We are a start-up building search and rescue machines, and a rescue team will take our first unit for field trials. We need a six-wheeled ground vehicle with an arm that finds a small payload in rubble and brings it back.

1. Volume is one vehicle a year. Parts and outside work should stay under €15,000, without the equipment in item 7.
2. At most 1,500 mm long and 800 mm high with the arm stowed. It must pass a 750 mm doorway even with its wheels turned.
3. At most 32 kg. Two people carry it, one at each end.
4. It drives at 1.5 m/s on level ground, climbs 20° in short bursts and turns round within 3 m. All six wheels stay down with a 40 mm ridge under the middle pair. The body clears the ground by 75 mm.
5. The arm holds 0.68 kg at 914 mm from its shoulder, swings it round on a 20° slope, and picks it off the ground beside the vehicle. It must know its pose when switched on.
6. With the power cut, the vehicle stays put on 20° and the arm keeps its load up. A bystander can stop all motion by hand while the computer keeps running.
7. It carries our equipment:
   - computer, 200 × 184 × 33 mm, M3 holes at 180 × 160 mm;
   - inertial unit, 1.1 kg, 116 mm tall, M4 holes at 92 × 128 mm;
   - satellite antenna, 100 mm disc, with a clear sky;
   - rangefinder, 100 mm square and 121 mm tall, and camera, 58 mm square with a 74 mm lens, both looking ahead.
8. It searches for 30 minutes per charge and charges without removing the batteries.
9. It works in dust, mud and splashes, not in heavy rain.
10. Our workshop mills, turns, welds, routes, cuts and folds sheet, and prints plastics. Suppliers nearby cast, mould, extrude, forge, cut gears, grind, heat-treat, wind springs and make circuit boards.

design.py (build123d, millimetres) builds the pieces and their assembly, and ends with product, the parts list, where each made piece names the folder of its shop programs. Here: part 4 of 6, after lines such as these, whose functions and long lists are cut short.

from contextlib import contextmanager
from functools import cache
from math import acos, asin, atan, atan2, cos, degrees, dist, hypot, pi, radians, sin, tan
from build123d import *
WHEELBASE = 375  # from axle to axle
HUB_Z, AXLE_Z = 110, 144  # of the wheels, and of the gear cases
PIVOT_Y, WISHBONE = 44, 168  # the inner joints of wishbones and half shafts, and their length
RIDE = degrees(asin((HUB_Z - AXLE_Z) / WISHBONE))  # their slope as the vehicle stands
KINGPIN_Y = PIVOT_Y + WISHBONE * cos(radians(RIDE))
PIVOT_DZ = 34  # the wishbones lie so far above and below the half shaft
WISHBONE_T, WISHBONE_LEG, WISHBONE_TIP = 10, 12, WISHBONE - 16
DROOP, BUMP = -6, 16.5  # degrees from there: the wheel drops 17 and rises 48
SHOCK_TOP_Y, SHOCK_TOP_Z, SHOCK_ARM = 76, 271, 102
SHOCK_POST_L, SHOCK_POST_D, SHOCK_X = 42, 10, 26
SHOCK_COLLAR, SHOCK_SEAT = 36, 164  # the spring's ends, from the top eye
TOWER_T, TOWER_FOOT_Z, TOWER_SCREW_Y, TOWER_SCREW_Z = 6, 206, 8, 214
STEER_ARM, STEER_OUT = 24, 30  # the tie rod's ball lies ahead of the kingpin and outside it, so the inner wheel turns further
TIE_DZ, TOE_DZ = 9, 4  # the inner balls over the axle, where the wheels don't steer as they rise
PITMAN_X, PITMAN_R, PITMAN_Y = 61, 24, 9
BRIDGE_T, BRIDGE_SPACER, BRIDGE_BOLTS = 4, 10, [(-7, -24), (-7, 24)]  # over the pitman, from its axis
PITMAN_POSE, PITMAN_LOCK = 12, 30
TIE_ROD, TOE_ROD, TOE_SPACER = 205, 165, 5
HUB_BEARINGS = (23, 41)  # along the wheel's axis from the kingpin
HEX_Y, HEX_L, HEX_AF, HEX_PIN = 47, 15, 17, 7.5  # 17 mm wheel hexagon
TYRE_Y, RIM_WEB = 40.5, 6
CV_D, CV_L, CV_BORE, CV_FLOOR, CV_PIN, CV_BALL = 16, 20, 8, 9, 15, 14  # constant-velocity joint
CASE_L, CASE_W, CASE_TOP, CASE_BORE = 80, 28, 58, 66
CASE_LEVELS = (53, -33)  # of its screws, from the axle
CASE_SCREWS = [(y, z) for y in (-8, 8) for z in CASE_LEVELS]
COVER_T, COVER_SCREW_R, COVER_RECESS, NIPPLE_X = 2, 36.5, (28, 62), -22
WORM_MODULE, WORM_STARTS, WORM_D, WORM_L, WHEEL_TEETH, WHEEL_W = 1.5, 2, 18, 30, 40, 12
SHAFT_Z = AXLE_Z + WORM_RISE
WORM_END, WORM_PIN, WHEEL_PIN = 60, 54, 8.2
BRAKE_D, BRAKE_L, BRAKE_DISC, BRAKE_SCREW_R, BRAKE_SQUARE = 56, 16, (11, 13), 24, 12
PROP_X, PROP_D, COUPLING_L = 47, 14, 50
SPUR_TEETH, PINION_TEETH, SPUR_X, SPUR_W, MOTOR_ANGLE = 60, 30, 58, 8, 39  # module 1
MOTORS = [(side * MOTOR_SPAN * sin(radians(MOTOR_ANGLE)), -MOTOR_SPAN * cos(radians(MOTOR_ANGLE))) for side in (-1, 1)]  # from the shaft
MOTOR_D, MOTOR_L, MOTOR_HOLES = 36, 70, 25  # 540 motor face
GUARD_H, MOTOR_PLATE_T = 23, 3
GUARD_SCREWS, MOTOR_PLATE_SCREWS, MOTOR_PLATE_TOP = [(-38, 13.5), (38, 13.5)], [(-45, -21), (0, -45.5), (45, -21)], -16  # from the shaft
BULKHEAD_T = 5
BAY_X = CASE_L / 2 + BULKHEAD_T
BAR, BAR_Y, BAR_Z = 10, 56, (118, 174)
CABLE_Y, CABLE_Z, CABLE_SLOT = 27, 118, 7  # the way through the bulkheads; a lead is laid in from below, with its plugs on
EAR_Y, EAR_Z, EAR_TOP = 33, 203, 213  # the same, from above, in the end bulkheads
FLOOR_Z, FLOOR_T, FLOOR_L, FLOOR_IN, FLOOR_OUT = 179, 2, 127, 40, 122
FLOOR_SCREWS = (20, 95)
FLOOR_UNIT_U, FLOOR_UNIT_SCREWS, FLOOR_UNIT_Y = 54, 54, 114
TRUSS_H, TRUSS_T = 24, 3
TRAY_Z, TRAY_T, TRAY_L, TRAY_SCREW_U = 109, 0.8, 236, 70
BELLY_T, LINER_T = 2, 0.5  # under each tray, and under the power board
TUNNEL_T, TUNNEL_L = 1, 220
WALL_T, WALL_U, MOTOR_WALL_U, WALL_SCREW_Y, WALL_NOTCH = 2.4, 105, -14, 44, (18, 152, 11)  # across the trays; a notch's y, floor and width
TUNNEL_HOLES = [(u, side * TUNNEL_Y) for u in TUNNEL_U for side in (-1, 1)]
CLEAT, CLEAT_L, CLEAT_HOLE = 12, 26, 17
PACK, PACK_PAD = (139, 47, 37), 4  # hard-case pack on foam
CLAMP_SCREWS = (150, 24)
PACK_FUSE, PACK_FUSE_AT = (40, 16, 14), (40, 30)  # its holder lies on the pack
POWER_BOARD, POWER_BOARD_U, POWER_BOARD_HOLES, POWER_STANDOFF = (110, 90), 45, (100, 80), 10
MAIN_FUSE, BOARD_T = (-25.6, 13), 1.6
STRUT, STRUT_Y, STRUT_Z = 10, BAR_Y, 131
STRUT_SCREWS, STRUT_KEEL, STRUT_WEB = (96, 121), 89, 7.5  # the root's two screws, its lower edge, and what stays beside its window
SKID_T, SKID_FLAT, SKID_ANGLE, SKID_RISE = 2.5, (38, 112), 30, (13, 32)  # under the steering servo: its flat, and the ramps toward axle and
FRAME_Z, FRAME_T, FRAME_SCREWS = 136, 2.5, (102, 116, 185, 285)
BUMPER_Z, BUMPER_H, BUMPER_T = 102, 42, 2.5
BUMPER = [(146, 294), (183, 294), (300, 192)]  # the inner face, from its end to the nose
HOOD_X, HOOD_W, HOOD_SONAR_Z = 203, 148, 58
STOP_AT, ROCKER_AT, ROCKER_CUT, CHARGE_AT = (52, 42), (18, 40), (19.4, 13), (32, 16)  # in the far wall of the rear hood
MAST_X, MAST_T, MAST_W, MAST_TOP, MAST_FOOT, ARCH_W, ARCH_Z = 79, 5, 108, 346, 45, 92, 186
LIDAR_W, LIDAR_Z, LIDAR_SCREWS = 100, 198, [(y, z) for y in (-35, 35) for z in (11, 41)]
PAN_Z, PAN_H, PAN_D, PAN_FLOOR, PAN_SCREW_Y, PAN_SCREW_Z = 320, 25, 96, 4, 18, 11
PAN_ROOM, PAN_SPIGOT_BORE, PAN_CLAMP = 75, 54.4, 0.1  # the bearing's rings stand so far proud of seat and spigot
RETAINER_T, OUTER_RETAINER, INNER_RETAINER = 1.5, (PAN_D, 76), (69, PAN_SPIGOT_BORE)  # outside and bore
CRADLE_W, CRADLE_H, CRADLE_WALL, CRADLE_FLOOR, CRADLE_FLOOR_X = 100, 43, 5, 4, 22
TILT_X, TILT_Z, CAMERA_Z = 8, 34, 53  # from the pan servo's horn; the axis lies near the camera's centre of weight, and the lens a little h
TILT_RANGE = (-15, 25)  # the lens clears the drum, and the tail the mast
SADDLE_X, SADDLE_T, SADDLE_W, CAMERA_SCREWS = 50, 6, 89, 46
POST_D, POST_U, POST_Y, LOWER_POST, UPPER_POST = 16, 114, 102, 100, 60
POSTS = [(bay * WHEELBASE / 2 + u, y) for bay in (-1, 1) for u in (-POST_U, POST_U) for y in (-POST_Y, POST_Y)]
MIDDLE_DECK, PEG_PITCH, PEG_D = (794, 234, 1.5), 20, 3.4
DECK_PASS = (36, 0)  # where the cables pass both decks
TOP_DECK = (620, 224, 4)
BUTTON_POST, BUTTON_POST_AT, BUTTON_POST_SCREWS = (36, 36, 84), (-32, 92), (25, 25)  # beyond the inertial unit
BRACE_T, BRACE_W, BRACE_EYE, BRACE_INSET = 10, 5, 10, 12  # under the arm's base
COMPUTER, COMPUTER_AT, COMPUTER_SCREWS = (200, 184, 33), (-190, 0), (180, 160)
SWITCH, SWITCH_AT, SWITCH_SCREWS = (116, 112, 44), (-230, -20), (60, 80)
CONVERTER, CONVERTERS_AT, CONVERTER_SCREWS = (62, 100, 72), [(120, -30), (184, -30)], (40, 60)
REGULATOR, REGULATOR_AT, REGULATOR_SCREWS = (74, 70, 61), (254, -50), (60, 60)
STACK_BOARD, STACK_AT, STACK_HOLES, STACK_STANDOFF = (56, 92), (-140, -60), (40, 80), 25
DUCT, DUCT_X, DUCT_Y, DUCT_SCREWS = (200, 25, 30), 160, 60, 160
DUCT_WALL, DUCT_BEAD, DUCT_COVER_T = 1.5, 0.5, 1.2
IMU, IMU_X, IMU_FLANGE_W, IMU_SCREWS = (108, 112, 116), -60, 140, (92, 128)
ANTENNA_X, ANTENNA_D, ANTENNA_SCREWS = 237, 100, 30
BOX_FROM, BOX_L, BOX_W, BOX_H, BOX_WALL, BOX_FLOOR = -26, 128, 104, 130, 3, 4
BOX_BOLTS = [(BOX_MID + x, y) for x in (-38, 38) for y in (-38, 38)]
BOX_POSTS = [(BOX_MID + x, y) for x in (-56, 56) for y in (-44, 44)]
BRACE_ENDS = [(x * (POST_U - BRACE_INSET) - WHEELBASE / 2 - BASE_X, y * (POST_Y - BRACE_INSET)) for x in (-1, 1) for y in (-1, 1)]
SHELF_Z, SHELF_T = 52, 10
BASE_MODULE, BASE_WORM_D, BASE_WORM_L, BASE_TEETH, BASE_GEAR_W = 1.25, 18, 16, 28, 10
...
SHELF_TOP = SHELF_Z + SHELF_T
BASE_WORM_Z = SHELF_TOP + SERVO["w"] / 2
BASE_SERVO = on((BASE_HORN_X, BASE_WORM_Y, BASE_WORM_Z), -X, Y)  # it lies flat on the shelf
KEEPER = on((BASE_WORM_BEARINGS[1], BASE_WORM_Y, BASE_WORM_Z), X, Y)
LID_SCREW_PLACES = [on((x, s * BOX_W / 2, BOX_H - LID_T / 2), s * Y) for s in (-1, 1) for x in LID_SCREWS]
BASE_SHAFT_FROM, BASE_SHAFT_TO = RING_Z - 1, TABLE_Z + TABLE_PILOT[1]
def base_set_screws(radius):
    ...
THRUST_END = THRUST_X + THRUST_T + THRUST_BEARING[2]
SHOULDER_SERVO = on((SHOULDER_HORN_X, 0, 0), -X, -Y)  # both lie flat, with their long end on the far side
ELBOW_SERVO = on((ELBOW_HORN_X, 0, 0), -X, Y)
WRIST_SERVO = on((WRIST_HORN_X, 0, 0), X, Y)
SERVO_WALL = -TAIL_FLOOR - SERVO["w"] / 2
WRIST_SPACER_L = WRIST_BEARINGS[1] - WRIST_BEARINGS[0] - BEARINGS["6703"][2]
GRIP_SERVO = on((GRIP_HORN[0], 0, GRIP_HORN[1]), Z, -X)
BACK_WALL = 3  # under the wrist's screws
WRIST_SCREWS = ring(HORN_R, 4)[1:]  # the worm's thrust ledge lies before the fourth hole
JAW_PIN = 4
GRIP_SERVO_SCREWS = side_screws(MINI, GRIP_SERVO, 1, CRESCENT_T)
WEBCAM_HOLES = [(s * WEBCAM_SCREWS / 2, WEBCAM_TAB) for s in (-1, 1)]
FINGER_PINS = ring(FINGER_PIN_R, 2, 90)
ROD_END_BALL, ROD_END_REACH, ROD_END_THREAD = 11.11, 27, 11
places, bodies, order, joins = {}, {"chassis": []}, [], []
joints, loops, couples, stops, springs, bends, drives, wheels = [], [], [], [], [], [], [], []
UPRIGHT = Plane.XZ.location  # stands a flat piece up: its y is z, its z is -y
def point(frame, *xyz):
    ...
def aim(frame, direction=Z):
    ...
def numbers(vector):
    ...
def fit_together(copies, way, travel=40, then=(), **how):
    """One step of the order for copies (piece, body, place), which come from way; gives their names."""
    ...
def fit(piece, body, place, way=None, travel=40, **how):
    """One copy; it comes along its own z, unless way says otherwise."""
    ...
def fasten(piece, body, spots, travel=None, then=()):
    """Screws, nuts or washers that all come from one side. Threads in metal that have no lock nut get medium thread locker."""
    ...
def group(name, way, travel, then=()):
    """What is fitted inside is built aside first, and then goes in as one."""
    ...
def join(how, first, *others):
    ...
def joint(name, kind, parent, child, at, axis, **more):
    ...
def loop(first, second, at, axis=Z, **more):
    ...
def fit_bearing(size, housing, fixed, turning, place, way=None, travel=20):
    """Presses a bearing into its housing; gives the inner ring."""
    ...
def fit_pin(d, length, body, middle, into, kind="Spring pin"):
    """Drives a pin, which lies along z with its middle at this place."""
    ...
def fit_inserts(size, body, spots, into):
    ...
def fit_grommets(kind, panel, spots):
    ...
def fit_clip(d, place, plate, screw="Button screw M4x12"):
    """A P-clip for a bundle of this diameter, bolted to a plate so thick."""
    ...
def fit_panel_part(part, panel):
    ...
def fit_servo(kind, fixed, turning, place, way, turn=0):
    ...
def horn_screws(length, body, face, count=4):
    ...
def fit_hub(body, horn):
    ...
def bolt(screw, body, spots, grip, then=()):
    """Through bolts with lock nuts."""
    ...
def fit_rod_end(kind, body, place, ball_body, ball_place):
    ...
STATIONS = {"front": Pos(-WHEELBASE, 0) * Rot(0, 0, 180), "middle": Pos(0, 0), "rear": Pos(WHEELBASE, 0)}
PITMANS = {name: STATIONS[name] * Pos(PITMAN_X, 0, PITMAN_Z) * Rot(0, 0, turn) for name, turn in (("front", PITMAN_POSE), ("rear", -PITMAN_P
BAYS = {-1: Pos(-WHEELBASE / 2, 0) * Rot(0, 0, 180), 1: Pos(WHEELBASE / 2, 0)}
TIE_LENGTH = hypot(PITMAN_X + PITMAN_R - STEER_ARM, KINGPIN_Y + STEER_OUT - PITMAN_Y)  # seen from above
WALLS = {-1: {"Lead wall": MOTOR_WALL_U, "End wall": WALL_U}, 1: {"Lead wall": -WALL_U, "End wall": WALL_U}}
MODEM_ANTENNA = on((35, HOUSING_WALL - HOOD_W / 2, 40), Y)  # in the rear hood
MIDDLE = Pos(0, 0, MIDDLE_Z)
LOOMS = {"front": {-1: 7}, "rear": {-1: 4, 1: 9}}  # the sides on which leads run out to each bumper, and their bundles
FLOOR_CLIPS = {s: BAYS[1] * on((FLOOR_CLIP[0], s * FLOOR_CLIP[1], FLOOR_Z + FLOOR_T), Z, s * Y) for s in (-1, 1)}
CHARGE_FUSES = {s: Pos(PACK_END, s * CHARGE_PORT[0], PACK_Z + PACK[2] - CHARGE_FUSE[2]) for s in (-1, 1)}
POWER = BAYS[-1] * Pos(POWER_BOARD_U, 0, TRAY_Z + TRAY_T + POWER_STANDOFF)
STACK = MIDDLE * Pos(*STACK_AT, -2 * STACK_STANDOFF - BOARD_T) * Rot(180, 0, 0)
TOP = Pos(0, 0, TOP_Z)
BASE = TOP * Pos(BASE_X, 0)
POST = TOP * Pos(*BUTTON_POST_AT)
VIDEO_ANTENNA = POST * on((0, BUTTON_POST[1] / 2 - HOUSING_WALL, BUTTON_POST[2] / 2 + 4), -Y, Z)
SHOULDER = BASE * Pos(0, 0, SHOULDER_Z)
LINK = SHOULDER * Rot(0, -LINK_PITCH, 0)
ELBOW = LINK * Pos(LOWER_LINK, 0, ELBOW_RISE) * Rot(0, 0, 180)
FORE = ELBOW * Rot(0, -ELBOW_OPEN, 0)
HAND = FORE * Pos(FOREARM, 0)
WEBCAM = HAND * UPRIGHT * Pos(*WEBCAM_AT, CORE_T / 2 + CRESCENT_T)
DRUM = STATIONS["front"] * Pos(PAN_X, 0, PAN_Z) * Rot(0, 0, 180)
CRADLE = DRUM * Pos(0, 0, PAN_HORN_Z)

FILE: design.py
def build_axle(name):
    """A gear case with its wheel, worm and tower; gives the worm and the axle shaft."""
    x, axle = STATIONS[name].position.X, f"{name} axle"
    centre, worm_place = on((x, 0, AXLE_Z), Y, Z), on((x, 0, SHAFT_Z), X, -Z)
    case = fit("Gear case", "chassis", Pos(x, 0, AXLE_Z) * UPRIGHT, Z)
    with group(f"{name} spool", Y, 70):
        wheel = fit("Worm wheel", axle, centre)
        shaft = fit("Axle shaft", axle, centre, travel=60)
        fit_pin(3, 20, axle, centre * on((0, 0, WHEEL_PIN), X), [wheel, shaft])
    for s in (-1, 1):
        face = on((x, s * CASE_W / 2, AXLE_Z), s * Y, -Z)
        with group(f"{name} cover {s}", s * Y, 30):
            cover = fit("Case cover", "chassis", face)
            join("press", fit_bearing("6900", cover, "chassis", axle, face * Pos(0, 0, COVER_SEAT), -s * Y), shaft)
        fasten("Button screw M3x8", "chassis", [face * Pos(a, b, COVER_T) for a, b in ring(COVER_SCREW_R, 3)])
    worm = fit("Drive worm", "drive shaft", worm_place, travel=110, lead=worm_lead(WORM_MODULE, WORM_STARTS, WORM_D), at=numbers(worm_place.position))
    for s in (-1, 1):
        join("press", fit_bearing("6900", case, "chassis", "drive shaft", on((x + s * (CASE_L / 2 - 6), 0, SHAFT_Z), s * X), travel=30), worm)
    fit("Grease nipple", "chassis", Pos(x + NIPPLE_X, 0, AXLE_Z + CASE_TOP), travel=15)
    with group(f"{name} tower", -X, 8, [Z * 40]):
        tower = fit("Shock tower", "chassis", on((x - TOWER_T / 2, 0, 0), X, Y))
        for s in (-1, 1):
            join("press", fit("Shock post", "chassis", on((x, s * SHOCK_TOP_Y, SHOCK_TOP_Z), X)), tower)
    fasten("Cap screw M5x16", "chassis", [on((x - TOWER_T / 2, s * TOWER_SCREW_Y, TOWER_SCREW_Z), -X) for s in (-1, 1)])
    joint(axle, "hinge", "chassis", axle, centre.position, Y)
    if name == "middle":
        couples.append({"follows": "drive shaft", "drive": axle, "ratio": -WHEEL_TEETH / WORM_STARTS, "between": [worm, wheel]})
    else:
        couples.append({"follows": axle, "drive": "drive shaft", "ratio": -WORM_STARTS / WHEEL_TEETH, "between": [wheel, worm]})
    return worm, shaft


def bulkhead_place(x, side):
    return on((x + side * CASE_L / 2, 0, 0), side * X, side * Y)


def fit_bulkhead(piece, place):
    """With a bush for each wishbone; the flange takes the wishbone's side thrust."""
    plate = fit(piece, "chassis", place)
    join("press", plate, *fit_together([("Pivot bush", "chassis", place * spot) for spot in PIVOT_BUSHES], aim(place, -Z), 10))
    return plate


def case_screws(place):
    for level in CASE_LEVELS:
        fasten("Countersunk screw M4x12", "chassis", [place * Pos(y, AXLE_Z + z, BULKHEAD_T) for y, z in CASE_SCREWS if z == level], then=[Z * level])


def bar_screws(place, spots):
    fasten("Countersunk screw M5x16", "chassis", [place * on((s * y, z, 0), -Z) for y, z in spots for s in (-1, 1)])


def fit_prop(x, side, worm, gear=False):
    """Pins a prop shaft, and the spur gear with it, to one end of a worm."""
    place = on((x + side * PROP_X, 0, SHAFT_Z), side * X, -Z)
    parts = [fit("Prop shaft", "drive shaft", place)]
    if gear:
        parts.append(fit("Spur gear", "drive shaft", place * Pos(0, 0, SPUR_X - PROP_X), travel=150))
    fit_pin(3, SPUR_HUB_D if gear else PROP_D, "drive shaft", on((x + side * WORM_PIN, 0, SHAFT_Z)), [worm, *parts])
    return parts


def build_motors(gear):
    guard = on((-BAY_X, 0, SHAFT_Z), -X, -Y)
    fit("Gear guard", "chassis", guard, travel=300)
    fasten("Cap screw M4x30", "chassis", [guard * Pos(a, b, GUARD_H + MOTOR_PLATE_T) for a, b in GUARD_SCREWS])
    with group("motors", -X, 20, [-Z * 70]):
        fit("Motor plate", "chassis", guard * Pos(0, 0, GUARD_H))
        for (a, b), hand in zip(MOTORS, ("right", "left")):
            rotor, inward, face = f"{hand} motor", Vector(-a, -b).normalized(), (a, b, GUARD_H + MOTOR_PLATE_T)
            motor = fit_together([("Motor stator", "chassis", guard * on(face, -Z)), ("Motor rotor", rotor, guard * on(face, -Z, inward))], -X)
            fasten("Countersunk screw M3x8", "chassis", [guard * on((a + s * MOTOR_HOLES / 2, b, GUARD_H), -Z) for s in (-1, 1)])
            place = guard * on((a, b, SPUR_X - BAY_X), Z, inward)
            pinion = fit("Motor pinion", rotor, place, X)
            fasten("Set screw M4x6", rotor, [place * on((PINION_HUB_D / 2, 0, -PINION_HUB / 2), X)])
            joint(rotor, "hinge", "chassis", rotor, place.position, X)
            couples.append({"follows": rotor, "drive": "drive shaft", "ratio": -SPUR_TEETH / PINION_TEETH, "between": [pinion, gear]})
    fasten("Cap screw M4x30", "chassis", [guard * Pos(a, b, GUARD_H + MOTOR_PLATE_T) for a, b in MOTOR_PLATE_SCREWS])
    drives.append({"joint": "middle axle", "by": motor, "rated": 8.9, "peak": 17.8, "speed": 990, "brake": True})


def build_spine():
    """Bays, shafts and axles, from the middle outward; gives each axle's shaft, and the end bulkheads."""
    joint("drive shaft", "hinge", "chassis", "drive shaft", (0, 0, SHAFT_Z), X)
    worm, middle_shaft = build_axle("middle")
    shafts, end_plates, bars = {"middle": middle_shaft}, {}, [(BAR_Y, z) for z in BAR_Z]
    for side, name in ((-1, "front"), (1, "rear")):
        x, inner = side * WHEELBASE, bulkhead_place(0, side)
        with group(f"{name} bay", side * X, 40):
            fit_grommets("bulkhead", fit_bulkhead("Motor bulkhead", inner), [inner * Pos(s * CABLE_Y, CABLE_Z, BULKHEAD_T) for s in (-1, 1)])
            fit_together([("Chassis bar", "chassis", Pos(x / 2, s * y, z)) for y, z in bars for s in (-1, 1)], side * X)
            bar_screws(inner, bars)
        case_screws(inner)
        prop, *gear = fit_prop(0, side, worm, gear=side < 0)
        if gear:
            build_motors(*gear)
        coupling = fit("Shaft coupling", "drive shaft", on((x / 2, 0, SHAFT_Z), side * X))
        with group(f"{name} bay end", side * X, 40):
            fit_bulkhead("Bulkhead", bulkhead_place(x, -side))
        bar_screws(bulkhead_place(x, -side), bars)
        with group(f"{name} axle unit", side * X, 160):
            end_worm, shafts[name] = build_axle(name)
            join("clamp", coupling, prop, *fit_prop(x, -side, end_worm))
        case_screws(bulkhead_place(x, -side))
        with group(f"{name} struts", side * X, 40):
            end_plates[name] = fit_bulkhead("End bulkhead", bulkhead_place(x, side))
            fit_grommets("bulkhead", end_plates[name], [bulkhead_place(x, side) * Pos(s * EAR_Y, EAR_Z, BULKHEAD_T) for s in LOOMS[name]])
            fit_together([("Strut", "chassis", STATIONS[name] * Pos(0, s * STRUT_Y) * UPRIGHT) for s in (-1, 1)], side * X)
            bar_screws(bulkhead_place(x, side), [(STRUT_Y, z) for z in STRUT_SCREWS])
        case_screws(bulkhead_place(x, side))
    return shafts, end_plates


def build_brake():
    """On the rear worm's free end: without current it holds the drive shaft, and so all three axles, with 26 N m."""
    place = STATIONS["rear"] * on((BAY_X, 0, SHAFT_Z), X, Y)
    hub = fit("Brake hub", "drive shaft", STATIONS["rear"] * on((WORM_PIN, 0, SHAFT_Z), X, Z), travel=25)
    fit_pin(3, BRAKE_SQUARE, "drive shaft", STATIONS["rear"] * Pos(WORM_PIN, 0, SHAFT_Z), [hub, f"Drive worm-{len(STATIONS)}"])
    fit_together([("Brake body", "chassis", place), ("Brake disc", "drive shaft", place)], X, 25)
    fasten("Countersunk screw M3x20", "chassis", [place * Pos(x, y, BRAKE_L) for x, y in BRAKE_SCREWS])


def build_steering(name):
    station, pitman, body = STATIONS[name], PITMANS[name], f"{name} pitman"
    turn = PITMAN_POSE if name == "front" else -PITMAN_POSE
    with group(f"{name} frame", aim(station, X), 300):
        fit("Bumper frame", "chassis", station)
        servo = fit_servo("Steering servo", "chassis", body, station * STEERING_SERVO, -Z, turn)
        fasten("Cap screw M2.5x8", "chassis", face_screws(LARGE, station * STEERING_SERVO, FRAME_T))
        fit("Pitman arm", body, pitman)
        fasten("Countersunk screw M3x14", body, [pitman * Pos(x, y, PITMAN_H - PITMAN_BOSS) for x, y in ring(LARGE_HORN_R, 4)])
        bridge = station * Pos(PITMAN_X, 0, BRIDGE_Z)
        fit_together([("Bridge spacer", "chassis", bridge * Pos(*spot, -BRIDGE_SPACER)) for spot in BRIDGE_BOLTS], Z)
        with group(f"{name} bridge", Z, 20):
            join("press", fit("Pitman bridge", "chassis", bridge), fit("Pitman bush", "chassis", bridge * on((0, 0, 0), -Z)))
        bolt("Button screw M5x25", "chassis", [bridge * Pos(*spot, BRIDGE_T) for spot in BRIDGE_BOLTS], BRIDGE_T + BRIDGE_SPACER + FRAME_T)
        fit_together([("Cleat", "chassis", station * place) for place in BUMPER_CLEAT_PLACES], -Z)
        fasten("Button screw M4x10", "chassis", [station * place * Pos(0, 0, FRAME_T) for place in BUMPER_CLEAT_PLACES])
        for d, place in [(d, LOOM_CLIPS[s]) for s, d in LOOMS[name].items()] + [(4, place) for place in POD_CLIPS.values()]:
            fit_clip(d, station * place, FRAME_T)
    fasten("Button screw M4x12", "chassis", [station * Pos(x, s * STRUT_Y, FRAME_Z + FRAME_T) for x in FRAME_SCREWS[2 * (name == "front") :] for s in (-1, 1)])
    joint(f"{name} steering", "hinge", "chassis", body, pitman.position, Z, range=[-PITMAN_LOCK - turn, PITMAN_LOCK - turn])
    drives.append({"joint": f"{name} steering", "by": servo, "rated": 3.4, "peak": 6.5, "speed": 165})  # both tyres skid at 3.2 N m; at its torque limit of 65% it gives way to a kerb


def link_anchor(name, side):
    """The inner ball of a corner's tie rod or toe link."""
    if name in PITMANS:
        return PITMANS[name] * Pos(PITMAN_R, side * PITMAN_Y, PITMAN_H + BALL_W / 2)
    return on((BAY_X + TOE_SPACER + BALL_W / 2, side * PIVOT_Y, AXLE_Z + TOE_DZ), X)


def steer_angle(name, side):
    """Where the tie rod puts the knuckle."""
    if name not in PITMANS:
        return 0
    ball = (STATIONS[name].inverse() * link_anchor(name, side)).position
    dx, dy, arm = ball.X, ball.Y - side * KINGPIN_Y, hypot(STEER_ARM, STEER_OUT)
    return degrees(atan2(dy, dx) + side * (acos((arm**2 + dx**2 + dy**2 - TIE_LENGTH**2) / (2 * arm * hypot(dx, dy))) - atan2(STEER_OUT, STEER_ARM)))


def corner_name(name, side):
    return f"{name} {'right' if point(STATIONS[name], 0, side).Y > 0 else 'left'}"


def knuckle_place(name, side):
    return STATIONS[name] * Pos(0, side * KINGPIN_Y, HUB_Z) * Rot(0, 0, steer_angle(name, side))


def build_half_shaft(corner, axle, shaft, frame, hub):
    """Pinned into a constant-velocity joint at each end, it takes the axle's torque to the wheel; gives the bell that waits for the stub axle."""
    half, wheel = f"{corner} half shaft", f"{corner} wheel"
    level = frame * Pos(0, PIVOT_Y, AXLE_Z)
    inner = level * Rot(RIDE, 0, 0)
    outer, out = inner * Pos(0, WISHBONE), aim(inner, Y)
    with group(half, aim(frame, Y), 60):
        bar = fit("Half shaft", half, inner * on((0, WISHBONE / 2, 0), Y, Z))
        first = fit_together([("Joint bell", axle, level * on((0, 0, 0), -Y)), ("Joint race", half, inner * on((0, 0, 0), Y, Z))], -out)
        second = fit_together([("Joint bell", wheel, hub), ("Joint race", half, outer * on((0, 0, 0), -Y, Z))], out)
        fit_pin(3, CV_D, half, inner * Pos(0, CV_PIN), [bar, first[1]])
        fit_pin(3, CV_D, half, outer * Pos(0, -CV_PIN), [bar, second[1]])
    fit_pin(3, CV_D, axle, level * on((0, -CV_PIN, 0), X), [shaft, first[0]])
    joint(half, "ball", axle, half, inner.position, out)
    loop(half, wheel, outer.position, type="ball")
    return second[0]


def build_shock(name, lower, frame, side):
    """One of a corner's pair; gives its body and its rod."""
    body, rod = f"{name} body", f"{name} rod"
    top, foot = Vector(side * SHOCK_X, SHOCK_TOP_Y, SHOCK_TOP_Z), Vector(side * SHOCK_X, *shock_foot())
    place = frame * on(top, top - foot, X)
    with group(name, aim(frame, side * X), 30):
        ends = fit_together([("Shock body", body, place), ("Shock rod", rod, place)], Z)
        stop = fit("Bump stop", rod, place * Pos(0, 0, -SHOCK_SEAT), aim(place, -Y), 20)
        join("snap", stop, ends[1])
        bends.append([stop, ends[0]])
        spring = fit("Front spring" if name.startswith("front") else "Spring", body, place * Pos(0, 0, -SHOCK_SEAT), aim(place, -Z), 160)
        join("snap", fit("Shock seat", rod, place, aim(place, -Y), 25), ends[1])
    for eye, carrier in ((top, "chassis"), (foot, lower)):
        fasten("Shoulder screw 5x10", carrier, [frame * on((side * SHOCK_POST_L / 2, eye.Y, eye.Z), side * X)], 24)
    joint(body, "hinge", "chassis", body, place.position, X)
    joint(rod, "slide", body, rod, place.position, aim(place), range=[round(shock_length(0) - shock_length(end), 2) for end in (DROOP, BUMP)])
    loop(rod, lower, point(frame, foot), X)
    springs.append({"copy": spring, "from": [rod, numbers(point(place, 0, 0, -SHOCK_SEAT))], "to": [body, numbers(point(place, 0, 0, -SHOCK_COLLAR))]})
    return ends


def build_link(corner, name, side, knuckle):
    """The tie rod of a steered wheel, or the toe link of a middle one."""
    link, anchor, ball = f"{corner} link", link_anchor(name, side), knuckle * Pos(STEER_ARM, side * STEER_OUT)
    holder = f"{name} pitman" if name in PITMANS else "chassis"
    along, length = (ball.position - anchor.position).normalized(), TIE_ROD if name in PITMANS else TOE_ROD
    across = along.cross(Z).normalized()
    up = across.cross(along)
    if name not in PITMANS:
        fit("Spacer", holder, anchor * Pos(0, 0, -TOE_SPACER - BALL_W / 2), travel=15)
    with group(link, aim(STATIONS[name], X), 18 if name in PITMANS else 22, [Z * 80 if name in PITMANS else along * 260]):
        fit(f"Link rod {length}", link, on((anchor.position + ball.position) / 2 + along * length / 2, along, up))
        for end, inward in ((ball, -along), (anchor, along)):
            fit("Thin nut M5", link, on(end.position + inward * ROD_END_REACH, inward, across), -inward, 20)
        fit_rod_end("Female", link, on(ball.position, up, across), f"{corner} knuckle", ball)
        fit_rod_end("Female", link, on(anchor.position, up, -across) if name in PITMANS else on(anchor.position, across, up), holder, anchor)
    bolt("Cap screw M5x30", f"{corner} knuckle", [ball * Pos(0, 0, FORK_H / 2)], FORK_H)
    fasten("Cap screw M5x14" if name in PITMANS else "Cap screw M5x20", holder, [anchor * Pos(0, 0, BALL_W / 2)])
    joint(link, "ball", f"{corner} knuckle", link, ball.position, along)
    loop(link, holder, anchor.position, type="ball")


def hub_place(name, side):
    """z runs outward along the wheel's axis."""
    return knuckle_place(name, side) * Rot(0 if side > 0 else 180, 0, 0) * on((0, 0, 0), Y)


def build_corner(name, side, shaft):
    corner, frame = corner_name(name, side), STATIONS[name] * Rot(0, 0, 0 if side > 0 else 180)
    lower, upper, knuckle, wheel = (f"{corner} {part}" for part in ("lower", "upper", "knuckle", "wheel"))
    hub, out = hub_place(name, side), aim(frame, Y)
    bell = build_half_shaft(corner, f"{name} axle", shaft, frame, hub)
    for piece, body, dz in (("Lower wishbone", lower, -PIVOT_DZ), ("Upper wishbone", upper, PIVOT_DZ)):
        place = frame * Pos(0, PIVOT_Y, AXLE_Z + dz) * Rot(RIDE, 0, 0)
        with group(body, out, 60):
            fit(piece, body, place)
            with group(f"{body} end", aim(place, Y), 20):
                fit_rod_end("Male", body, place * Pos(0, WISHBONE), knuckle, frame * Pos(0, KINGPIN_Y, HUB_Z + dz))
                fit("Thin nut M6", body, place * on((0, WISHBONE_TIP, 0), Y), aim(place, -Y), 20)
        for s in (-1, 1):
            fasten("Shoulder screw 5x8", body, [place * on((s * WISHBONE_ROOT, 0, 0), s * X)], 42, [Z * dz])
    with group(knuckle, aim(hub), 50):
        carrier = fit("Knuckle", knuckle, hub * Rot(90, 0, 0))
        for s in (-1, 1):
            fit_inserts("M5x9.5", knuckle, [knuckle_place(name, side) * on((0, 0, s * (PIVOT_DZ - BALL_W / 2)), s * Z)], carrier)
        rings = [fit_bearing("6900", carrier, knuckle, wheel, hub * Pos(0, 0, HUB_BEARINGS[0]), aim(hub, -Z), 16)]
        fit("Hub spacer", wheel, hub)
        rings.append(fit_bearing("6900", carrier, knuckle, wheel, hub * Pos(0, 0, HUB_BEARINGS[1]), travel=16))
        stub = fit("Stub axle", wheel, hub, aim(hub, -Z), 100)
        join("press", stub, *rings)
        hexagon = fit("Hex hub", wheel, hub * on((0, 0, HEX_Y), Z, -Y), travel=50)
        fit_pin(3, CV_D, wheel, hub * on((0, 0, HEX_Y + HEX_PIN), -X), [stub, hexagon])
    fit_pin(3, CV_D, wheel, hub * on((0, 0, CV_PIN), -X), [stub, bell])
    for s in (-1, 1):
        fasten("Cap screw M5x20", knuckle, [knuckle_place(name, side) * on((0, 0, s * (PIVOT_DZ + BALL_W / 2)), s * Z)])
    ends = [build_shock(f"{corner} shock {letter}", lower, frame, s) for letter, s in (("a", -1), ("b", 1))][0]
    build_link(corner, name, side, knuckle_place(name, side))
    joint(f"{corner} suspension", "hinge", "chassis", lower, point(frame, 0, PIVOT_Y, AXLE_Z - PIVOT_DZ), aim(frame, X), range=[DROOP, BUMP])
    joint(upper, "hinge", "chassis", upper, point(frame, 0, PIVOT_Y, AXLE_Z + PIVOT_DZ), aim(frame, X), range=[DROOP, BUMP])
    joint(knuckle, "ball", lower, knuckle, point(frame, 0, KINGPIN_Y, HUB_Z - PIVOT_DZ), Z)
    joint(wheel, "hinge", knuckle, wheel, hub.position, aim(hub) * out.Y)
    loop(upper, knuckle, point(frame, 0, KINGPIN_Y, HUB_Z + PIVOT_DZ), type="ball")
    stops.extend({"joint": f"{corner} suspension", "at": end, "between": ends} for end in (DROOP, BUMP))


def build_wheel(name, side):
    wheel, hub = f"{corner_name(name, side)} wheel", hub_place(name, side)
    with group(wheel, aim(hub), 110):
        rim = fit("Rim", wheel, hub * Rot(0, 0, 90))
        tyre = fit("Tyre", wheel, on(point(hub, 0, 0, TYRE_Y), aim(hub) * (1 if aim(hub).Y > 0 else -1), -Z), aim(hub, -Z), 110)
        join("glue", tyre, rim)
    seat = hub * Pos(0, 0, HEX_Y + HEX_L + RIM_WEB)
    fasten("Washer M8", wheel, [seat])
    fasten("Lock nut M8", wheel, [seat * Pos(0, 0, 1.6)])
    wheels.append([wheel, tyre])

def build_bay(side):
    """Floor, tray, posts and trusses; u runs toward the bumper."""
    bay, top = BAYS[side], FLOOR_Z + FLOOR_T
    for wall, u in WALLS[side].items():  # each rises askew between the lower bars, and swings shut like a door
        door = {"at": numbers(point(bay, u, BAR_Y - BAR / 2 - 1, 0)), "axis": numbers(Z), "angle": 35 if u < 0 else -35}
        fit(wall, "chassis", bay * on((u, 0, 0), X, Y), aim(bay, -Y), 9, then=[-Z * 70], turn=door)
    tunnel = fit("Tunnel plate", "chassis", bay * Pos(0, 0, TUNNEL_Z), Y, 130)
    for hole in TUNNEL_HOLES:
        fit_grommets("blanking" if hole in TUNNEL_HOLES[: 1 + (side > 0)] else "tunnel", tunnel, [bay * Pos(*hole, TUNNEL_Z + TUNNEL_T)])
    fasten("Tapping screw 3.5x13", "chassis", [bay * Pos(u, s * WALL_SCREW_Y, TUNNEL_Z + TUNNEL_T) for u in WALLS[side].values() for s in (-1, 1)])
    for turn, z in ((Rot(0, 0, 0), FLOOR_Z), (Rot(0, 0, 180), FLOOR_Z), (Rot(180, 0, 0), top), (Rot(0, 180, 0), top)):
        fit("Floor plate", "chassis", bay * Pos(0, 0, z) * turn, aim(bay * turn, Y), 90)
    for s in (-1, 1):
        bolt("Button screw M4x20", "chassis", [bay * Pos(k * u, s * BAR_Y, top) for u in FLOOR_SCREWS for k in (-1, 1)], top - TUNNEL_Z, [aim(bay, s * Y) * 80])
    for place in FLOOR_CLIPS.values() if side > 0 else ():
        fit_clip(4, place, FLOOR_T)
    unit = bay * Pos(FLOOR_UNIT_U, FLOOR_UNIT_Y, top)
    fit("Motor controller" if side < 0 else "Radio receiver", "chassis", unit)
    bolt("Button screw M3x10", "chassis", [unit * Pos(s * FLOOR_UNIT_SCREWS / 2, 0, 3) for s in (-1, 1)], 3 + FLOOR_T)
    inside = bay * Pos(0, 0, TRAY_Z + TRAY_T)
    with group(f"tray {side}", -Z, 90):
        tray = fit("Tray", "chassis", bay)
        join("glue", tray, fit("Belly plate", "chassis", bay * Pos(0, 0, TRAY_Z - BELLY_T), -Z))
        if side < 0:
            posts = [inside * Pos(x, y) for x, y in grid(POWER_BOARD_HOLES, (POWER_BOARD_U, 0))]
            join("glue", tray, fit("Board liner", "chassis", inside * Pos(POWER_BOARD_U, 0)))
            fit_together([(f"Standoff {POWER_STANDOFF}", "chassis", post) for post in posts], Z)
            fasten("Button screw M3x8", "chassis", [post * on((0, 0, -TRAY_T - BELLY_T), -Z) for post in posts])
            fit("Power board", "chassis", POWER)
            fasten("Button screw M3x5", "chassis", [post * Pos(0, 0, POWER_STANDOFF + BOARD_T) for post in posts])
        else:
            beds = [inside * Pos(0, s * (PACK[1] / 2 + 1)) for s in (-1, 1)]
            join("glue", tray, *fit_together([("Battery pad", "chassis", bed) for bed in beds], Z))
            packs = fit_together([("Battery", "chassis", bed * Pos(0, 0, PACK_PAD) * Rot(0, 0, 180)) for bed in beds], Z)
            for s, pack in zip((-1, 1), packs):
                join("glue", pack, fit("Pack fuse", "chassis", inside * Pos(PACK_FUSE_AT[0], s * PACK_FUSE_AT[1], PACK_PAD + PACK[2])), fit("Charge fuse", "chassis", CHARGE_FUSES[s]))
            feet = [inside * on((x, y, 0), -Z) for x, y in grid(CLAMP_SCREWS)]
            with group("battery clamp", Z, 50):
                fit_inserts("M4x8", "chassis", feet, fit("Battery clamp", "chassis", inside))
            fasten("Button screw M4x12", "chassis", [foot * Pos(0, 0, TRAY_T + BELLY_T) for foot in feet])
    for s in (-1, 1):
        fasten("Button screw M4x10", "chassis", [bay * on((u, s * (TRAY_Y + TRAY_T), BAR_Z[0]), s * Y) for u in (-TRAY_SCREW_U, TRAY_SCREW_U)])
    feet = [bay * Pos(u, y, FLOOR_Z) for u, y in grid((2 * POST_U, 2 * POST_Y))]
    fit_together([("Lower post", "chassis", foot * Pos(0, 0, FLOOR_T)) for foot in feet], Z)
    for s in (-1, 1):
        face = FLOOR_OUT - TRUSS_T
        cleats = [bay * on((u, s * face, FLOOR_Z - CLEAT / 2), s * Y, Z) for u in (-POST_U, POST_U)]
        with group(f"truss {side} {s}", aim(bay, s * Y), 40):
            fit("Truss", "chassis", bay * Pos(0, s * face + (TRUSS_T if s > 0 else 0), FLOOR_Z) * UPRIGHT)
            fit_together([("Cleat", "chassis", cleat) for cleat in cleats], aim(bay, -s * Y))
            fasten("Button screw M4x10", "chassis", [cleat * Pos(0, 0, TRUSS_T) for cleat in cleats])
    fasten("Large washer M5", "chassis", [foot * on((0, 0, -CLEAT), -Z) for foot in feet])
    fasten("Button screw M5x25", "chassis", [foot * on((0, 0, -CLEAT - 1.2), -Z) for foot in feet])


def build_bumper(name):
    station = STATIONS[name]
    fit("Skid plate", "chassis", station, -Z)
    for place in SKID_SCREW_PLACES:
        fasten("Button screw M4x10", "chassis", [station * Pos(0, s * STRUT_Y) * place * Pos(0, 0, SKID_T) for s in (-1, 1)])
    fit("Bumper", "chassis", station, aim(station, X), 170)
    fasten("Button screw M5x10", "chassis", [station * on((BUMPER[2][0] + BUMPER_T, s * STRUT_Y, STRUT_Z), X) for s in (-1, 1)])
    for pair in (BUMPER_CLEAT_PLACES[:2], BUMPER_CLEAT_PLACES[2:]):
        seats = [station * place * on((CLEAT / 2 + BUMPER_T, 0, -CLEAT_HOLE), X) for place in pair]
        fasten("Large washer M5", "chassis", seats)
        bolt("Button screw M5x25", "chassis", [seat * Pos(0, 0, 1.2) for seat in seats], CLEAT + BUMPER_T + 1.2)
    for k, (piece, place, sonar) in enumerate([(f"{name.title()} hood", HOOD_PLACE, HOOD_SONAR), *[("Corner pod", pod, POD_SONAR) for pod in POD_PLACES]]):
        place = station * place
        with group(f"{name} housing {k}", Z, 30):
            shell = fit(piece, "chassis", place)
            join("glue", fit("Ultrasonic ranger", "chassis", place * sonar, aim(place, -X), 90), shell)
            if piece == "Rear hood":
                for part, (x, z) in (("Charge socket", CHARGE_AT), ("Stop button", STOP_AT)):
                    fit_panel_part(part, place * on((x, HOOD_W / 2, z), Y))
                join("glue", fit("Modem antenna", "chassis", place * MODEM_ANTENNA, travel=20), shell)
                join("snap", fit("Main switch", "chassis", place * ROCKER_PLACE, travel=25), shell)
    fasten("Tapping screw 3.5x13", "chassis", [station * place for place in HOUSING_SCREWS])


def build_turret():
    station = STATIONS["front"]
    fit_grommets("mast", fit("Mast", "chassis", station, travel=70), [station * on((MAST_X, 0, PAN_Z + PAN_SCREW_Z), -X)])
    fasten("Button screw M4x16", "chassis", [station * Pos(x, s * STRUT_Y, MAST_FACE[2][1]) for x in FRAME_SCREWS[:2] for s in (-1, 1)])
    fit_clip(7, station * MAST_CLIP_PLACE, MAST_T, "Button screw M4x16")
    lidar = DRUM * Pos(0, 0, LIDAR_Z - PAN_Z)
    fit_together([("Rangefinder", "chassis", lidar), ("Rangefinder window", "chassis", lidar)], -X)
    fasten("Button screw M4x12", "chassis", [station * on((MAST_X, y, LIDAR_Z + z), -X) for y, z in LIDAR_SCREWS])
    with group("turret head", -X, 130):
        drum = fit("Pan housing", "chassis", DRUM)
        pan = fit_servo("Mini servo", "chassis", "cradle", DRUM * PAN_SERVO, Z)
        fasten("Cap screw M2x6", "chassis", face_screws(MINI, DRUM * PAN_SERVO, PAN_FLOOR - 2, back=True))
        over, under = DRUM * Pos(0, 0, PAN_H + PAN_CLAMP), DRUM * Pos(0, 0, PAN_RING_Z - RETAINER_T)
        with group("cradle", Z, 20):
            cradle = fit("Cradle", "cradle", CRADLE)
            fit("Outer retainer", "chassis", over, -Z)
            outer, inner = fit_together([(f"Bearing 6713 {part} ring", body, DRUM * Pos(0, 0, PAN_RING_Z)) for part, body in (("outer", "chassis"), ("inner", "cradle"))], -Z, 20)
            join("press", inner, cradle)
            fit("Inner retainer", "cradle", under, -Z)
            fasten("Tapping screw 2.2x6.5", "cradle", [under * on((x, y, 0), -Z) for x, y in INNER_SCREWS])
            with group("saddle", Z, 50):
                tilt = fit_servo("Servo", "cradle", "camera", CRADLE * TILT_SERVO, Y)
                saddle = fit("Camera saddle", "camera", CRADLE, -Y)
                fit_inserts("M4x8", "camera", [CRADLE * on((TILT_X, 0.5 - SADDLE_W / 2, TILT_Z), -Y)], saddle)
                horn_screws(8, "camera", CRADLE * TILT_SERVO * Pos(0, 0, 4) * Rot(0, 0, 90), 2)
            fasten("Cap screw M2.5x8", "cradle", side_screws(SERVO, CRADLE * TILT_SERVO, 1, MINI_WALL))
            fasten("Shoulder screw 5x6", "camera", [CRADLE * on((TILT_X, 0.5 - SADDLE_W / 2, TILT_Z), -Y)], 20)
        join("press", outer, drum)
        fasten("Tapping screw 2.2x6.5", "chassis", [over * Pos(x, y, RETAINER_T) for x, y in OUTER_SCREWS], 8)
        horn_screws(6, "cradle", CRADLE * Pos(0, 0, CRADLE_FLOOR - 2))
        face = CRADLE * on((SADDLE_X + SADDLE_T, 0, CAMERA_Z), -X, -Y)
        fit("Camera", "camera", face, X)
        fasten("Button screw M3x10", "camera", [face * Pos(a, b, SADDLE_T) for a, b in grid((CAMERA_SCREWS, CAMERA_SCREWS))])
        fit("Lens", "camera", face, travel=120)
    fasten("Tapping screw 3.5x16", "chassis", [station * on((MAST_X, s * PAN_SCREW_Y, PAN_Z + PAN_SCREW_Z), -X) for s in (-1, 1)])
    joint("camera pan", "hinge", "chassis", "cradle", CRADLE.position, Z, range=[-90, 90])
    joint("camera tilt", "hinge", "cradle", "camera", point(CRADLE, TILT_X, 0, TILT_Z), Y, range=list(TILT_RANGE))
    drives.append({"joint": "camera pan", "by": pan, "rated": 0.3, "peak": 0.9, "speed": 300})
    drives.append({"joint": "camera tilt", "by": tilt, "rated": 1.4, "peak": 2, "speed": 270})  # torque limit 50%


def build_middle_deck():
    t = MIDDLE_DECK[2]
    under = lambda x, y, drop=0: MIDDLE * Pos(x, y, -drop) * Rot(180, 0, 0)
    from_above = lambda spots: fasten("Button screw M3x8", "chassis", [MIDDLE * Pos(x, y, t) for x, y in spots])
    with group("middle platform", Z, 80, [X * 60, Z * 150]):
        fit_grommets("deck", fit("Middle deck", "chassis", MIDDLE), [MIDDLE * Pos(*DECK_PASS, t)])
        for piece, at, screws in (("Network switch", SWITCH_AT, SWITCH_SCREWS), ("Converter 12 V", CONVERTERS_AT[0], CONVERTER_SCREWS), ("Converter 5 V", CONVERTERS_AT[1], CONVERTER_SCREWS), ("Servo regulator", REGULATOR_AT, REGULATOR_SCREWS)):
            fit(piece, "chassis", under(*at))
            from_above(pegs(screws, at))
        for s in (-1, 1):
            duct = fit("Wiring duct", "chassis", under(s * DUCT_X, DUCT_Y))
            bolt("Button screw M3x10", "chassis", [MIDDLE * Pos(s * DUCT_X + u * DUCT_SCREWS / 2, DUCT_Y, t) for u in (-1, 1)], t + DUCT_WALL)
            join("snap", fit("Duct cover", "chassis", under(s * DUCT_X, DUCT_Y), travel=15), duct)
        posts, tier = grid(STACK_HOLES, STACK_AT), STACK_STANDOFF + BOARD_T
        fit_together([("Standoff 25", "chassis", under(x, y)) for x, y in posts], -Z)
        from_above(posts)
        fit("Radio modem", "chassis", under(*STACK_AT, STACK_STANDOFF))
        fit_together([("Male standoff 25", "chassis", under(x, y, tier)) for x, y in posts], -Z)
        fit("Controller board", "chassis", STACK)
        fasten("Button screw M3x5", "chassis", [under(x, y, 2 * tier) for x, y in posts])
        fit("Computer", "chassis", MIDDLE * Pos(*COMPUTER_AT, t))
        fasten("Button screw M3x8", "chassis", [under(x, y) for x, y in grid(COMPUTER_SCREWS, COMPUTER_AT)])
    fit_together([("Upper post", "chassis", MIDDLE * Pos(x, y, t)) for x, y in POSTS], Z)


def build_base_drive():
    """Shaft, gear, worm and servo between the lid and the shelf."""
    horn, (near, far) = BASE * BASE_SERVO * Rot(0, 0, 180), BASE_WORM_BEARINGS
    on_worm = lambda x: BASE * on((x, BASE_WORM_Y, BASE_WORM_Z), X)
    lid = fit("Base lid", "chassis", BASE)
    high_ring = fit_bearing("6804", lid, "chassis", "turntable", BASE * Pos(0, 0, BOX_H - BASE_BEARING[2]))
    shaft = fit("Base shaft", "turntable", BASE, travel=100)
    join("glue", shaft, fit("Cable liner", "turntable", BASE * Pos(0, 0, BASE_SHAFT_FROM), travel=100))
    gear = fit("Base gear", "turntable", BASE, -Z, 80)
    for place in base_set_screws(10 - BASE_SET_SEAT + 6):
        fasten("Set screw M4x6", "turntable", [BASE * place])
    with group("shelf", -Z, 70):
        shelf = fit("Base shelf", "chassis", BASE)
        join("press", shaft, fit_bearing("6804", shelf, "chassis", "turntable", BASE * Pos(0, 0, SHELF_TOP - BASE_BEARING[2]), travel=45), high_ring)
        far_ring = fit_bearing("6900", shelf, "chassis", "base servo", on_worm(-far), travel=50)
    worm = fit("Base worm", "base servo", horn, X, 60, lead=worm_lead(BASE_MODULE, 1, BASE_WORM_D), at=numbers(horn.position))
    join("press", worm, far_ring, fit_bearing("6900", shelf, "chassis", "base servo", on_worm(near), travel=30))
    fit("Bearing keeper", "chassis", BASE * KEEPER)
    fasten("Tapping screw 3.5x13", "chassis", [BASE * KEEPER * Pos(*spot, KEEPER_T) for spot in KEEPER_SCREWS])
    with group("base servo", X, 20, [Y * 80]):
        servo = fit_servo("Base servo", "chassis", "base servo", BASE * BASE_SERVO, Z, 180)
        hub = fit_hub("base servo", horn)
    fasten("Cap screw M2.5x14", "chassis", side_screws(SERVO, BASE * BASE_SERVO, 1, SHELF_T))
    fit_pin(2, TUBE_D, "base servo", horn * on((0, 0, HUB_PIN), -X), [hub, worm])
    join("glue", shaft, fit("Magnet ring", "turntable", BASE * Pos(0, 0, RING_Z), -Z))
    fit("Read head", "chassis", BASE, -Z)
    fasten("Tapping screw 2.2x6.5", "chassis", [BASE * on((x, y, SHELF_Z - 2), -Z) for x, y in READ_HEAD_SCREWS])
    joint("base", "hinge", "chassis", "turntable", BASE.position, Z, range=[-180, 180])
    joint("base servo", "hinge", "chassis", "base servo", horn.position, aim(horn))
    couples.append({"follows": "base servo", "drive": "base", "ratio": -BASE_TEETH, "between": [worm, gear]})
    drives.append({"joint": "base", "by": servo, "rated": 5.7, "peak": 8.7, "speed": 21})


def build_base():
    feet, deck = [BASE * on((x, y, 0), -Z) for x, y in BOX_BOLTS], TOP_DECK[2]
    fit("Deck brace", "chassis", BASE * Pos(0, 0, -deck - BRACE_T), -Z)
    fasten("Button screw M4x12", "chassis", [BASE * Pos(*end) for end in BRACE_ENDS])
    with group("base box", Z, 20):
        fit_inserts("M4x8", "chassis", feet, fit("Base box", "chassis", BASE))
        with group("base drive", Z, 100):
            build_base_drive()
        fasten("Tapping screw 3.5x13", "chassis", [BASE * on((x, y, SHELF_Z - BOX_FLOOR), -Z) for x, y in BOX_POSTS], 70)
        for side in (LID_SCREW_PLACES[:3], LID_SCREW_PLACES[3:]):
            fasten("Tapping screw 3.5x13", "chassis", [BASE * place for place in side])
    fasten("Button screw M4x20", "chassis", [foot * Pos(0, 0, deck + BRACE_T) for foot in feet])
    fit("Turntable", "turntable", BASE)
    fasten("Cap screw M3x16", "turntable", [BASE * Pos(x, y, TABLE_Z + TABLE_H - 4) for x, y in grid(TABLE_SCREWS)])


def build_head(name, parent, body, pivot, link, opened, **travel):
    """A joint's head with its pinion, rack, nut and leadscrew; gives the leadscrew."""
    screw_body, nut_body, along, flat = f"{name} screw", f"{name} nut", link * on((0, 0, 0), X, Z), link * UPRIGHT
    across = aim(link, Y)
    half = fit("Tapped head half", body, flat)
    for spot in HEAD_DOWELS:
        fit_pin(3, 12, body, flat * Pos(*spot), [half], "Pin")
    rings = [fit_bearing("6801", half, body, parent, link * on((0, CHANNEL_Y, 0), Y), -across)]
    pinion = fit("Joint pinion", parent, pivot * on((0, 0, 0), Y, -Z), -across)
    with group(f"{name} screw", -across, 40):
        screw = fit("Leadscrew", screw_body, along)
        for turning, still in ((THRUST_X - THRUST_BEARING[2], THRUST_X - THRUST_BEARING[2] / 2), (THRUST_END - THRUST_BEARING[2] / 2, THRUST_X + THRUST_T)):
            fit_together([("Thrust bearing shaft washer", screw_body, along * Pos(0, 0, turning)), ("Thrust bearing housing washer", body, along * Pos(0, 0, still))], aim(along), 45)
            if turning < THRUST_X:
                fit("Thrust plate", body, along * Pos(0, 0, THRUST_X))
        fasten("Washer M6", screw_body, [along * Pos(0, 0, THRUST_END)], 30)
        fasten("Lock nut M6", screw_body, [along * Pos(0, 0, THRUST_END + 1.6)], 30)
        with group(nut_body, aim(along, -Z), 75):
            run = radians(opened) * JOINT_R
            rack = fit("Rack", nut_body, flat * Pos(-run, 0))
            nut = fit("Rack nut", nut_body, along * Pos(0, 0, NUT_X + NUT_L / 2 - run), aim(link), 20)
    with group(f"{name} head half", -across, 30):
        half = fit("Plain head half", body, flat)
        rings.append(fit_bearing("6801", half, body, parent, link * on((0, -CHANNEL_Y, 0), -Y), across))
    join("press", pinion, *rings)
    fasten("Cap screw M3x20", body, [flat * Pos(x, y, HEAD_Y - 3.5) for x, y in HEAD_SCREWS])
    stroke = radians(1) * JOINT_R
    joint(name, "hinge", parent, body, link.position, -across, **travel)
    joint(nut_body, "slide", body, nut_body, point(link, NUT_X, 0, 0), aim(along, -Z), range=[0, round(stroke * travel["range"][1], 2)])
    joint(screw_body, "hinge", body, screw_body, link.position, aim(along))
    couples.append({"follows": nut_body, "drive": name, "ratio": stroke, "between": [rack, pinion]})
    couples.append({"follows": screw_body, "drive": nut_body, "ratio": 360 / SCREW_PITCH, "between": [screw, nut]})
    return screw


def close_link(name, parent, body, pivot, link, bar, end, carrier):
    """Sleeves, bars, cheeks, covers, the joint's encoder, and the ties that keep the cables between the far bars."""
    bars, near = {}, 1 if aim(link, Y).Y < 0 else -1
    sleeves = [fit_together([("Bar sleeve", body, link * on((end - back, 0, z), Y)) for back in TAIL_BOLTS], -Y, 50) for z in (-ARM_BAR_Z, ARM_BAR_Z)]
    join("press", carrier, *sleeves[0], *sleeves[1])
    for s in (-1, 1):
        out = aim(link, s * Y)
        bars[s] = fit_together([(bar, body, link * Pos(0, s * LANE_Y, z) * Rot(180 * (s > 0), 0, 0)) for z in (-ARM_BAR_Z, ARM_BAR_Z)], out)
        for one, pair in zip(bars[s], sleeves):
            join("press", one, *pair)
        fit("Cheek", parent, pivot * on((0, s * CHEEK_Y, 0), s * Y, -s * X))
        fasten("Large washer M5", parent, [pivot * on((0, s * (CHEEK_Y + CHEEK_T), 0), s * Y)])
        fasten("Button screw M5x10" if s == near else "Magnet screw M5x10", parent, [pivot * on((0, s * (CHEEK_Y + CHEEK_T + 1.2), 0), s * Y)])
        with group(f"{name} cover {s}", out, 40):
            cover = fit("Head cover", body, link * on((0, 0, 0), s * Y))
            join("press", cover, *fit_together([("Limiter", body, link * on((x, s * (HEAD_Y + ARM_BAR), z), s * Y)) for x in HEAD_BOLTS for z in (-ARM_BAR_Z, ARM_BAR_Z)], -out, 20))
        fasten("Button screw M4x20", body, [link * on((x, s * COVER_Y, -ARM_BAR_Z), s * Y) for x in HEAD_BOLTS])
    encoder = link * on((0, -near * COVER_Y, 0), -near * Y)
    fit("Joint encoder", body, encoder)
    fasten("Tapping screw 2.2x6.5", body, [encoder * Pos(x, y, 2) for x, y in ring(HEAD_RING_R, 2, 90)])
    bolt("Cap screw M4x60", body, [link * on((x, near * COVER_Y, ARM_BAR_Z), near * Y) for x in HEAD_BOLTS], 2 * COVER_Y)
    tail = lambda s, lift=0: [link * on((end - back, s * (HEAD_Y + ARM_BAR + lift), z), s * Y) for back in TAIL_BOLTS for z in (-ARM_BAR_Z, ARM_BAR_Z)]
    for s in (-1, 1):
        fasten("Washer M4", body, tail(s))  # they bear on the walls of the hollow bars
    bolt("Cap screw M4x55", body, tail(near, 0.8), 2 * (HEAD_Y + ARM_BAR + 0.8))
    for x in TIES:
        join("tie", fit("Cable tie", body, link * on((x, -near * LANE_Y, 0), -near * X, -near * Y), in_place="tied"), *bars[-near])


def cheek_bolts(parent, pivot, carrier):
    near, last = 1 if aim(pivot, Y).Y < 0 else -1, len(places["Cheek"])
    for sleeve in fit_together([("Cheek sleeve", parent, pivot * on((x, 0, -CHEEK_BOLT_Z), Y)) for x in CHEEK_BOLTS], -Y, 50):
        join("press", sleeve, carrier, f"Cheek-{last - 1}", f"Cheek-{last}")
    bolt("Button screw M4x45", parent, [pivot * on((x, near * (CHEEK_Y + CHEEK_T), -CHEEK_BOLT_Z), near * Y) for x in CHEEK_BOLTS], 2 * (CHEEK_Y + CHEEK_T))


def fit_tube(piece, body, link, screw):
    tube = fit(piece, body, link * on((0, 0, 0), X, Z))
    fit_pin(2, TUBE_D, body, link * Pos(SCREW_PIN, 0), [tube, screw])
    return tube


def build_lower_link():
    with group("lower link", Z, 60):
        screw = build_head("shoulder", "turntable", "lower link", SHOULDER, LINK, LINK_PITCH, range=[0, SHOULDER_TRAVEL], after={"elbow": 150})  # folded, the gripper would meet the base
        tube = fit_tube("Shoulder tube", "shoulder screw", LINK, screw)
        with group("tail", aim(LINK, X), 70):
            fit("Tail block", "lower link", LINK)
            with group("shoulder servo", aim(LINK), 40):
                servo = fit_servo("Servo", "lower link", "shoulder screw", LINK * SHOULDER_SERVO, Z, 90)
                hub = fit_hub("shoulder screw", LINK * SHOULDER_SERVO * Rot(0, 0, 90))
            fasten("Cap screw M2.5x8", "lower link", side_screws(SERVO, LINK * SHOULDER_SERVO, -1, SERVO_WALL))
        fit_pin(2, TUBE_D, "shoulder screw", LINK * Pos(SHOULDER_HORN_X - HUB_PIN, 0), [tube, hub])
        close_link("shoulder", "turntable", "lower link", SHOULDER, LINK, "Lower bar", LOWER_BAR_END, "Tail block-1")
    cheek_bolts("turntable", SHOULDER, "Turntable-1")
    drives.append({"joint": "shoulder", "by": servo, "rated": 19, "peak": 31, "speed": 4})  # 64:1 at 22%, with the rack's friction; 3 degrees a second at full load; the peak is the servo's torque limit, set to 55%


def fit_wrist_spindle(housing):
    """The spindle stands on its flange while the bearings are pressed on by their inner rings; then the set is pressed into the empty housing by its outer rings."""
    rear, front = (FORE * on((x, 0, 0), X) for x in WRIST_BEARINGS)
    back = aim(FORE, -X)
    with group("wrist spindle", aim(FORE, X), 40):
        spindle = fit("Wrist spindle", "gripper", FORE * WRIST_SERVO)
        join("press", spindle, fit_bearing("6703", housing, "forearm", "gripper", front, back))
        fit("Wrist spacer", "forearm", front * Pos(0, 0, -WRIST_SPACER_L), back, 20)
        join("press", spindle, fit_bearing("6703", housing, "forearm", "gripper", rear, back))


def build_gripper():
    flat, far = HAND * UPRIGHT, aim(HAND, -Y)
    core = fit("Gripper core", "gripper", flat, aim(HAND, X))
    fasten("Cap screw M2x25", "gripper", [flat * on((BACK_WALL, y, z), X) for y, z in WRIST_SCREWS])
    horn = HAND * GRIP_SERVO * Rot(0, 0, 180)
    with group("grip worm", far, 40):
        servo = fit_servo("Mini servo", "gripper", "grip worm", HAND * GRIP_SERVO, Z, 180)
        hub = fit_hub("grip worm", horn)
        with group("worm and washer", aim(horn), 40):
            worm = fit("Grip worm", "grip worm", horn)
            fit("Thrust washer", "grip worm", horn * Pos(0, 0, GRIP_COLLAR[0] - GRIP_WASHER[2]), aim(horn, -Z), 10)
        fit_pin(2, TUBE_D, "grip worm", horn * on((0, 0, HUB_PIN), X), [worm, hub])
        outer, inner = fit_together([(f"Bearing 684 {part} ring", body, horn * Pos(0, 0, GRIP_JOURNAL)) for part, body in (("outer", "gripper"), ("inner", "grip worm"))], aim(horn))
        join("press", inner, worm)
    pivot = flat * Pos(*JAW_AT)
    with group("jaw", aim(HAND, X), 70):
        wheel = fit("Grip wheel", "jaw", pivot)
        fingers = [fit("Finger", "jaw", pivot * Pos(0, 0, z), far * s) for z, s in ((GRIP_WHEEL_W / 2, 1), (-GRIP_WHEEL_W / 2 - FINGER_T, -1))]
        for x, y in FINGER_PINS:
            fit_pin(3, 18, "jaw", pivot * Pos(x, y), [wheel, *fingers])
        for finger, place in zip(fingers, places["Finger"]):
            join("glue", finger, fit("Finger pad", "jaw", place, aim(HAND, X)))
    join("glue", core, fit("Horn pad", "gripper", flat, aim(HAND, X)))
    plates = [fit("Far crescent", "gripper", flat * Pos(0, 0, CORE_T / 2)), fit("Near crescent", "gripper", flat * Pos(0, 0, -CORE_T / 2 - CRESCENT_T), -far)]
    fit_pin(JAW_PIN, 24, "gripper", pivot, plates, "Pin")
    bolt("Button screw M3x30", "gripper", [flat * on((x, y, -CORE_T / 2 - CRESCENT_T), -Z) for x, y in CRESCENT_SCREWS], CORE_T + 2 * CRESCENT_T)
    fasten("Cap screw M2x6", "gripper", [HAND * place for place in GRIP_SERVO_SCREWS])
    fit("Webcam", "gripper", WEBCAM)
    fasten("Cap screw M2x4", "gripper", [WEBCAM * Pos(x, y, 2) for x, y in WEBCAM_HOLES])
    joint("jaw", "hinge", "gripper", "jaw", pivot.position, -far, range=[0, JAW_TRAVEL])
    joint("grip worm", "hinge", "gripper", "grip worm", horn.position, aim(horn))
    couples.append({"follows": "grip worm", "drive": "jaw", "ratio": -GRIP_TEETH, "between": [worm, wheel]})
    drives.append({"joint": "jaw", "by": servo, "rated": 2, "peak": 2.4, "speed": 13})  # 30:1 at 22%, with the collar's friction; torque limit 40%; 35 N at the finger's tip

def build_forearm():
    down = aim(FORE, -Z)
    with group("forearm", aim(LINK), 60):
        screw = build_head("elbow", "lower link", "forearm", ELBOW, FORE, ELBOW_OPEN, range=[0, ELBOW_TRAVEL])
        tube = fit_tube("Elbow tube", "elbow screw", FORE, screw)
        with group("wrist", aim(FORE, X), 70):
            housing = fit("Wrist housing", "forearm", FORE)
            fit_wrist_spindle(housing)
            with group("elbow servo", down, 40):
                servo = fit_servo("Servo", "forearm", "elbow screw", FORE * ELBOW_SERVO, Z, 90)
                hub = fit_hub("elbow screw", FORE * ELBOW_SERVO * Rot(0, 0, 90))
            wrist = fit_servo("Mini servo", "forearm", "gripper", FORE * WRIST_SERVO, down)
            fasten("Cap screw M2.5x8", "forearm", side_screws(SERVO, FORE * ELBOW_SERVO, -1, SERVO_WALL))
            fasten("Cap screw M2x8", "forearm", side_screws(MINI, FORE * WRIST_SERVO, 1, MINI_WALL), 20)
            build_gripper()
        fit_pin(2, TUBE_D, "elbow screw", FORE * on((ELBOW_HORN_X - HUB_PIN, 0, 0), -Z), [tube, hub])
        close_link("elbow", "lower link", "forearm", ELBOW, FORE, "Forearm bar", FOREARM_BAR_END, housing)
    cheek_bolts("lower link", ELBOW, "Tail block-1")
    joint("wrist", "hinge", "forearm", "gripper", HAND.position, aim(FORE, X), range=[-90, 90])
    drives.append({"joint": "elbow", "by": servo, "rated": 9, "peak": 14, "speed": 4})  # as the shoulder, with the torque limit set to 25%
    drives.append({"joint": "wrist", "by": wrist, "rated": 0.3, "peak": 0.9, "speed": 300})


def build_top_deck():
    with group("top platform", Z, 60):
        fit("Top deck", "chassis", TOP)
        fit("Inertial unit", "chassis", TOP * Pos(IMU_X, 0))
        bolt("Button screw M4x20", "chassis", [TOP * Pos(x, y, 10) for x, y in grid(IMU_SCREWS, (IMU_X, 0))], 10 + TOP_DECK[2])
        with group("button post", Z, 30):
            post = fit("Button post", "chassis", POST)
            join("glue", fit("Video antenna", "chassis", VIDEO_ANTENNA), post)
            fit_panel_part("Stop button", POST * Pos(0, 0, BUTTON_POST[2]))
        fasten("Tapping screw 3.5x13", "chassis", [POST * on((x, y, -TOP_DECK[2]), -Z) for x, y in grid(BUTTON_POST_SCREWS)])
        fit("Antenna", "chassis", TOP * Pos(ANTENNA_X, 0))
        fasten("Button screw M4x12", "chassis", [TOP * on((ANTENNA_X + x, y, -TOP_DECK[2]), -Z) for x, y in ring(ANTENNA_SCREWS / 2, 3)])
        build_base()
        build_lower_link()
        build_forearm()
    fasten("Large washer M5", "chassis", [TOP * Pos(x, y) for x, y in POSTS])
    fasten("Button screw M5x16", "chassis", [TOP * Pos(x, y, 1.2) for x, y in POSTS])


def build_vehicle():
    (shafts, end_plates), corners = build_spine(), [(name, side) for name in STATIONS for side in (-1, 1)]
    join("press", fit("Worm cap", "chassis", STATIONS["front"] * on((BAY_X, 0, SHAFT_Z), X), travel=25), end_plates["front"])
    build_brake()
    for name in PITMANS:
        build_steering(name)
    for name, side in corners:
        build_corner(name, side, shafts[name])
    for side in BAYS:
        build_bay(side)
    build_turret()
    for name in PITMANS:
        build_bumper(name)
    for name, side in corners:
        build_wheel(name, side)
    build_middle_deck()
    build_top_deck()


# What each piece is


def made(material, finish, **more):
    return {"material": material, "finish": finish, **more}


def unit(name, material, finish, grams, **more):
    return {"bought": name, "material": material, "finish": finish, "grams": grams, **more}


def thread(male, d, start, end, pitch=None):
    return {"male": male, "d": d, "pitch": pitch or PITCH[d], "from": list(start), "to": list(end)}


def tapped_from(spots, out, d, depth):
    """The threads of a bought unit, from the mouths of its holes."""
    return [thread(False, d, spot, Vector(spot) - out * depth) for spot in spots]


def servo_threads(servo):
    face, w = -servo["lift"], servo["w"] / 2
    ends = [t for z, out in ((face, Z), (face - servo["h"], -Z)) for t in tapped_from([(x, y, z) for x, y in servo["face"]], out, servo["screw"], 6)]
    return ends + [t for s in (-1, 1) for t in tapped_from([(x, s * w, z) for x, z in servo["side"]], s * Y, servo["screw"], 5)]


def under_threads(spots, d=3, depth=8):
    return tapped_from([(x, y, 0) for x, y in spots], -Z, d, depth)


ALU, SHEET_ALU, STEEL, BRONZE, NYLON = "aluminium 6061-T6", "aluminium 5052-H32", "steel C45", "phosphor bronze", "PA12"
SHAFT_STEEL = "alloy steel 42CrMo4"  # bar that comes quenched and tempered, and is cut as sold
PLAIN, GREY, DARK, WHITE = "aluminium", "#9a9ca2 paint", "#45474a paint", "#eef2f4 paint"
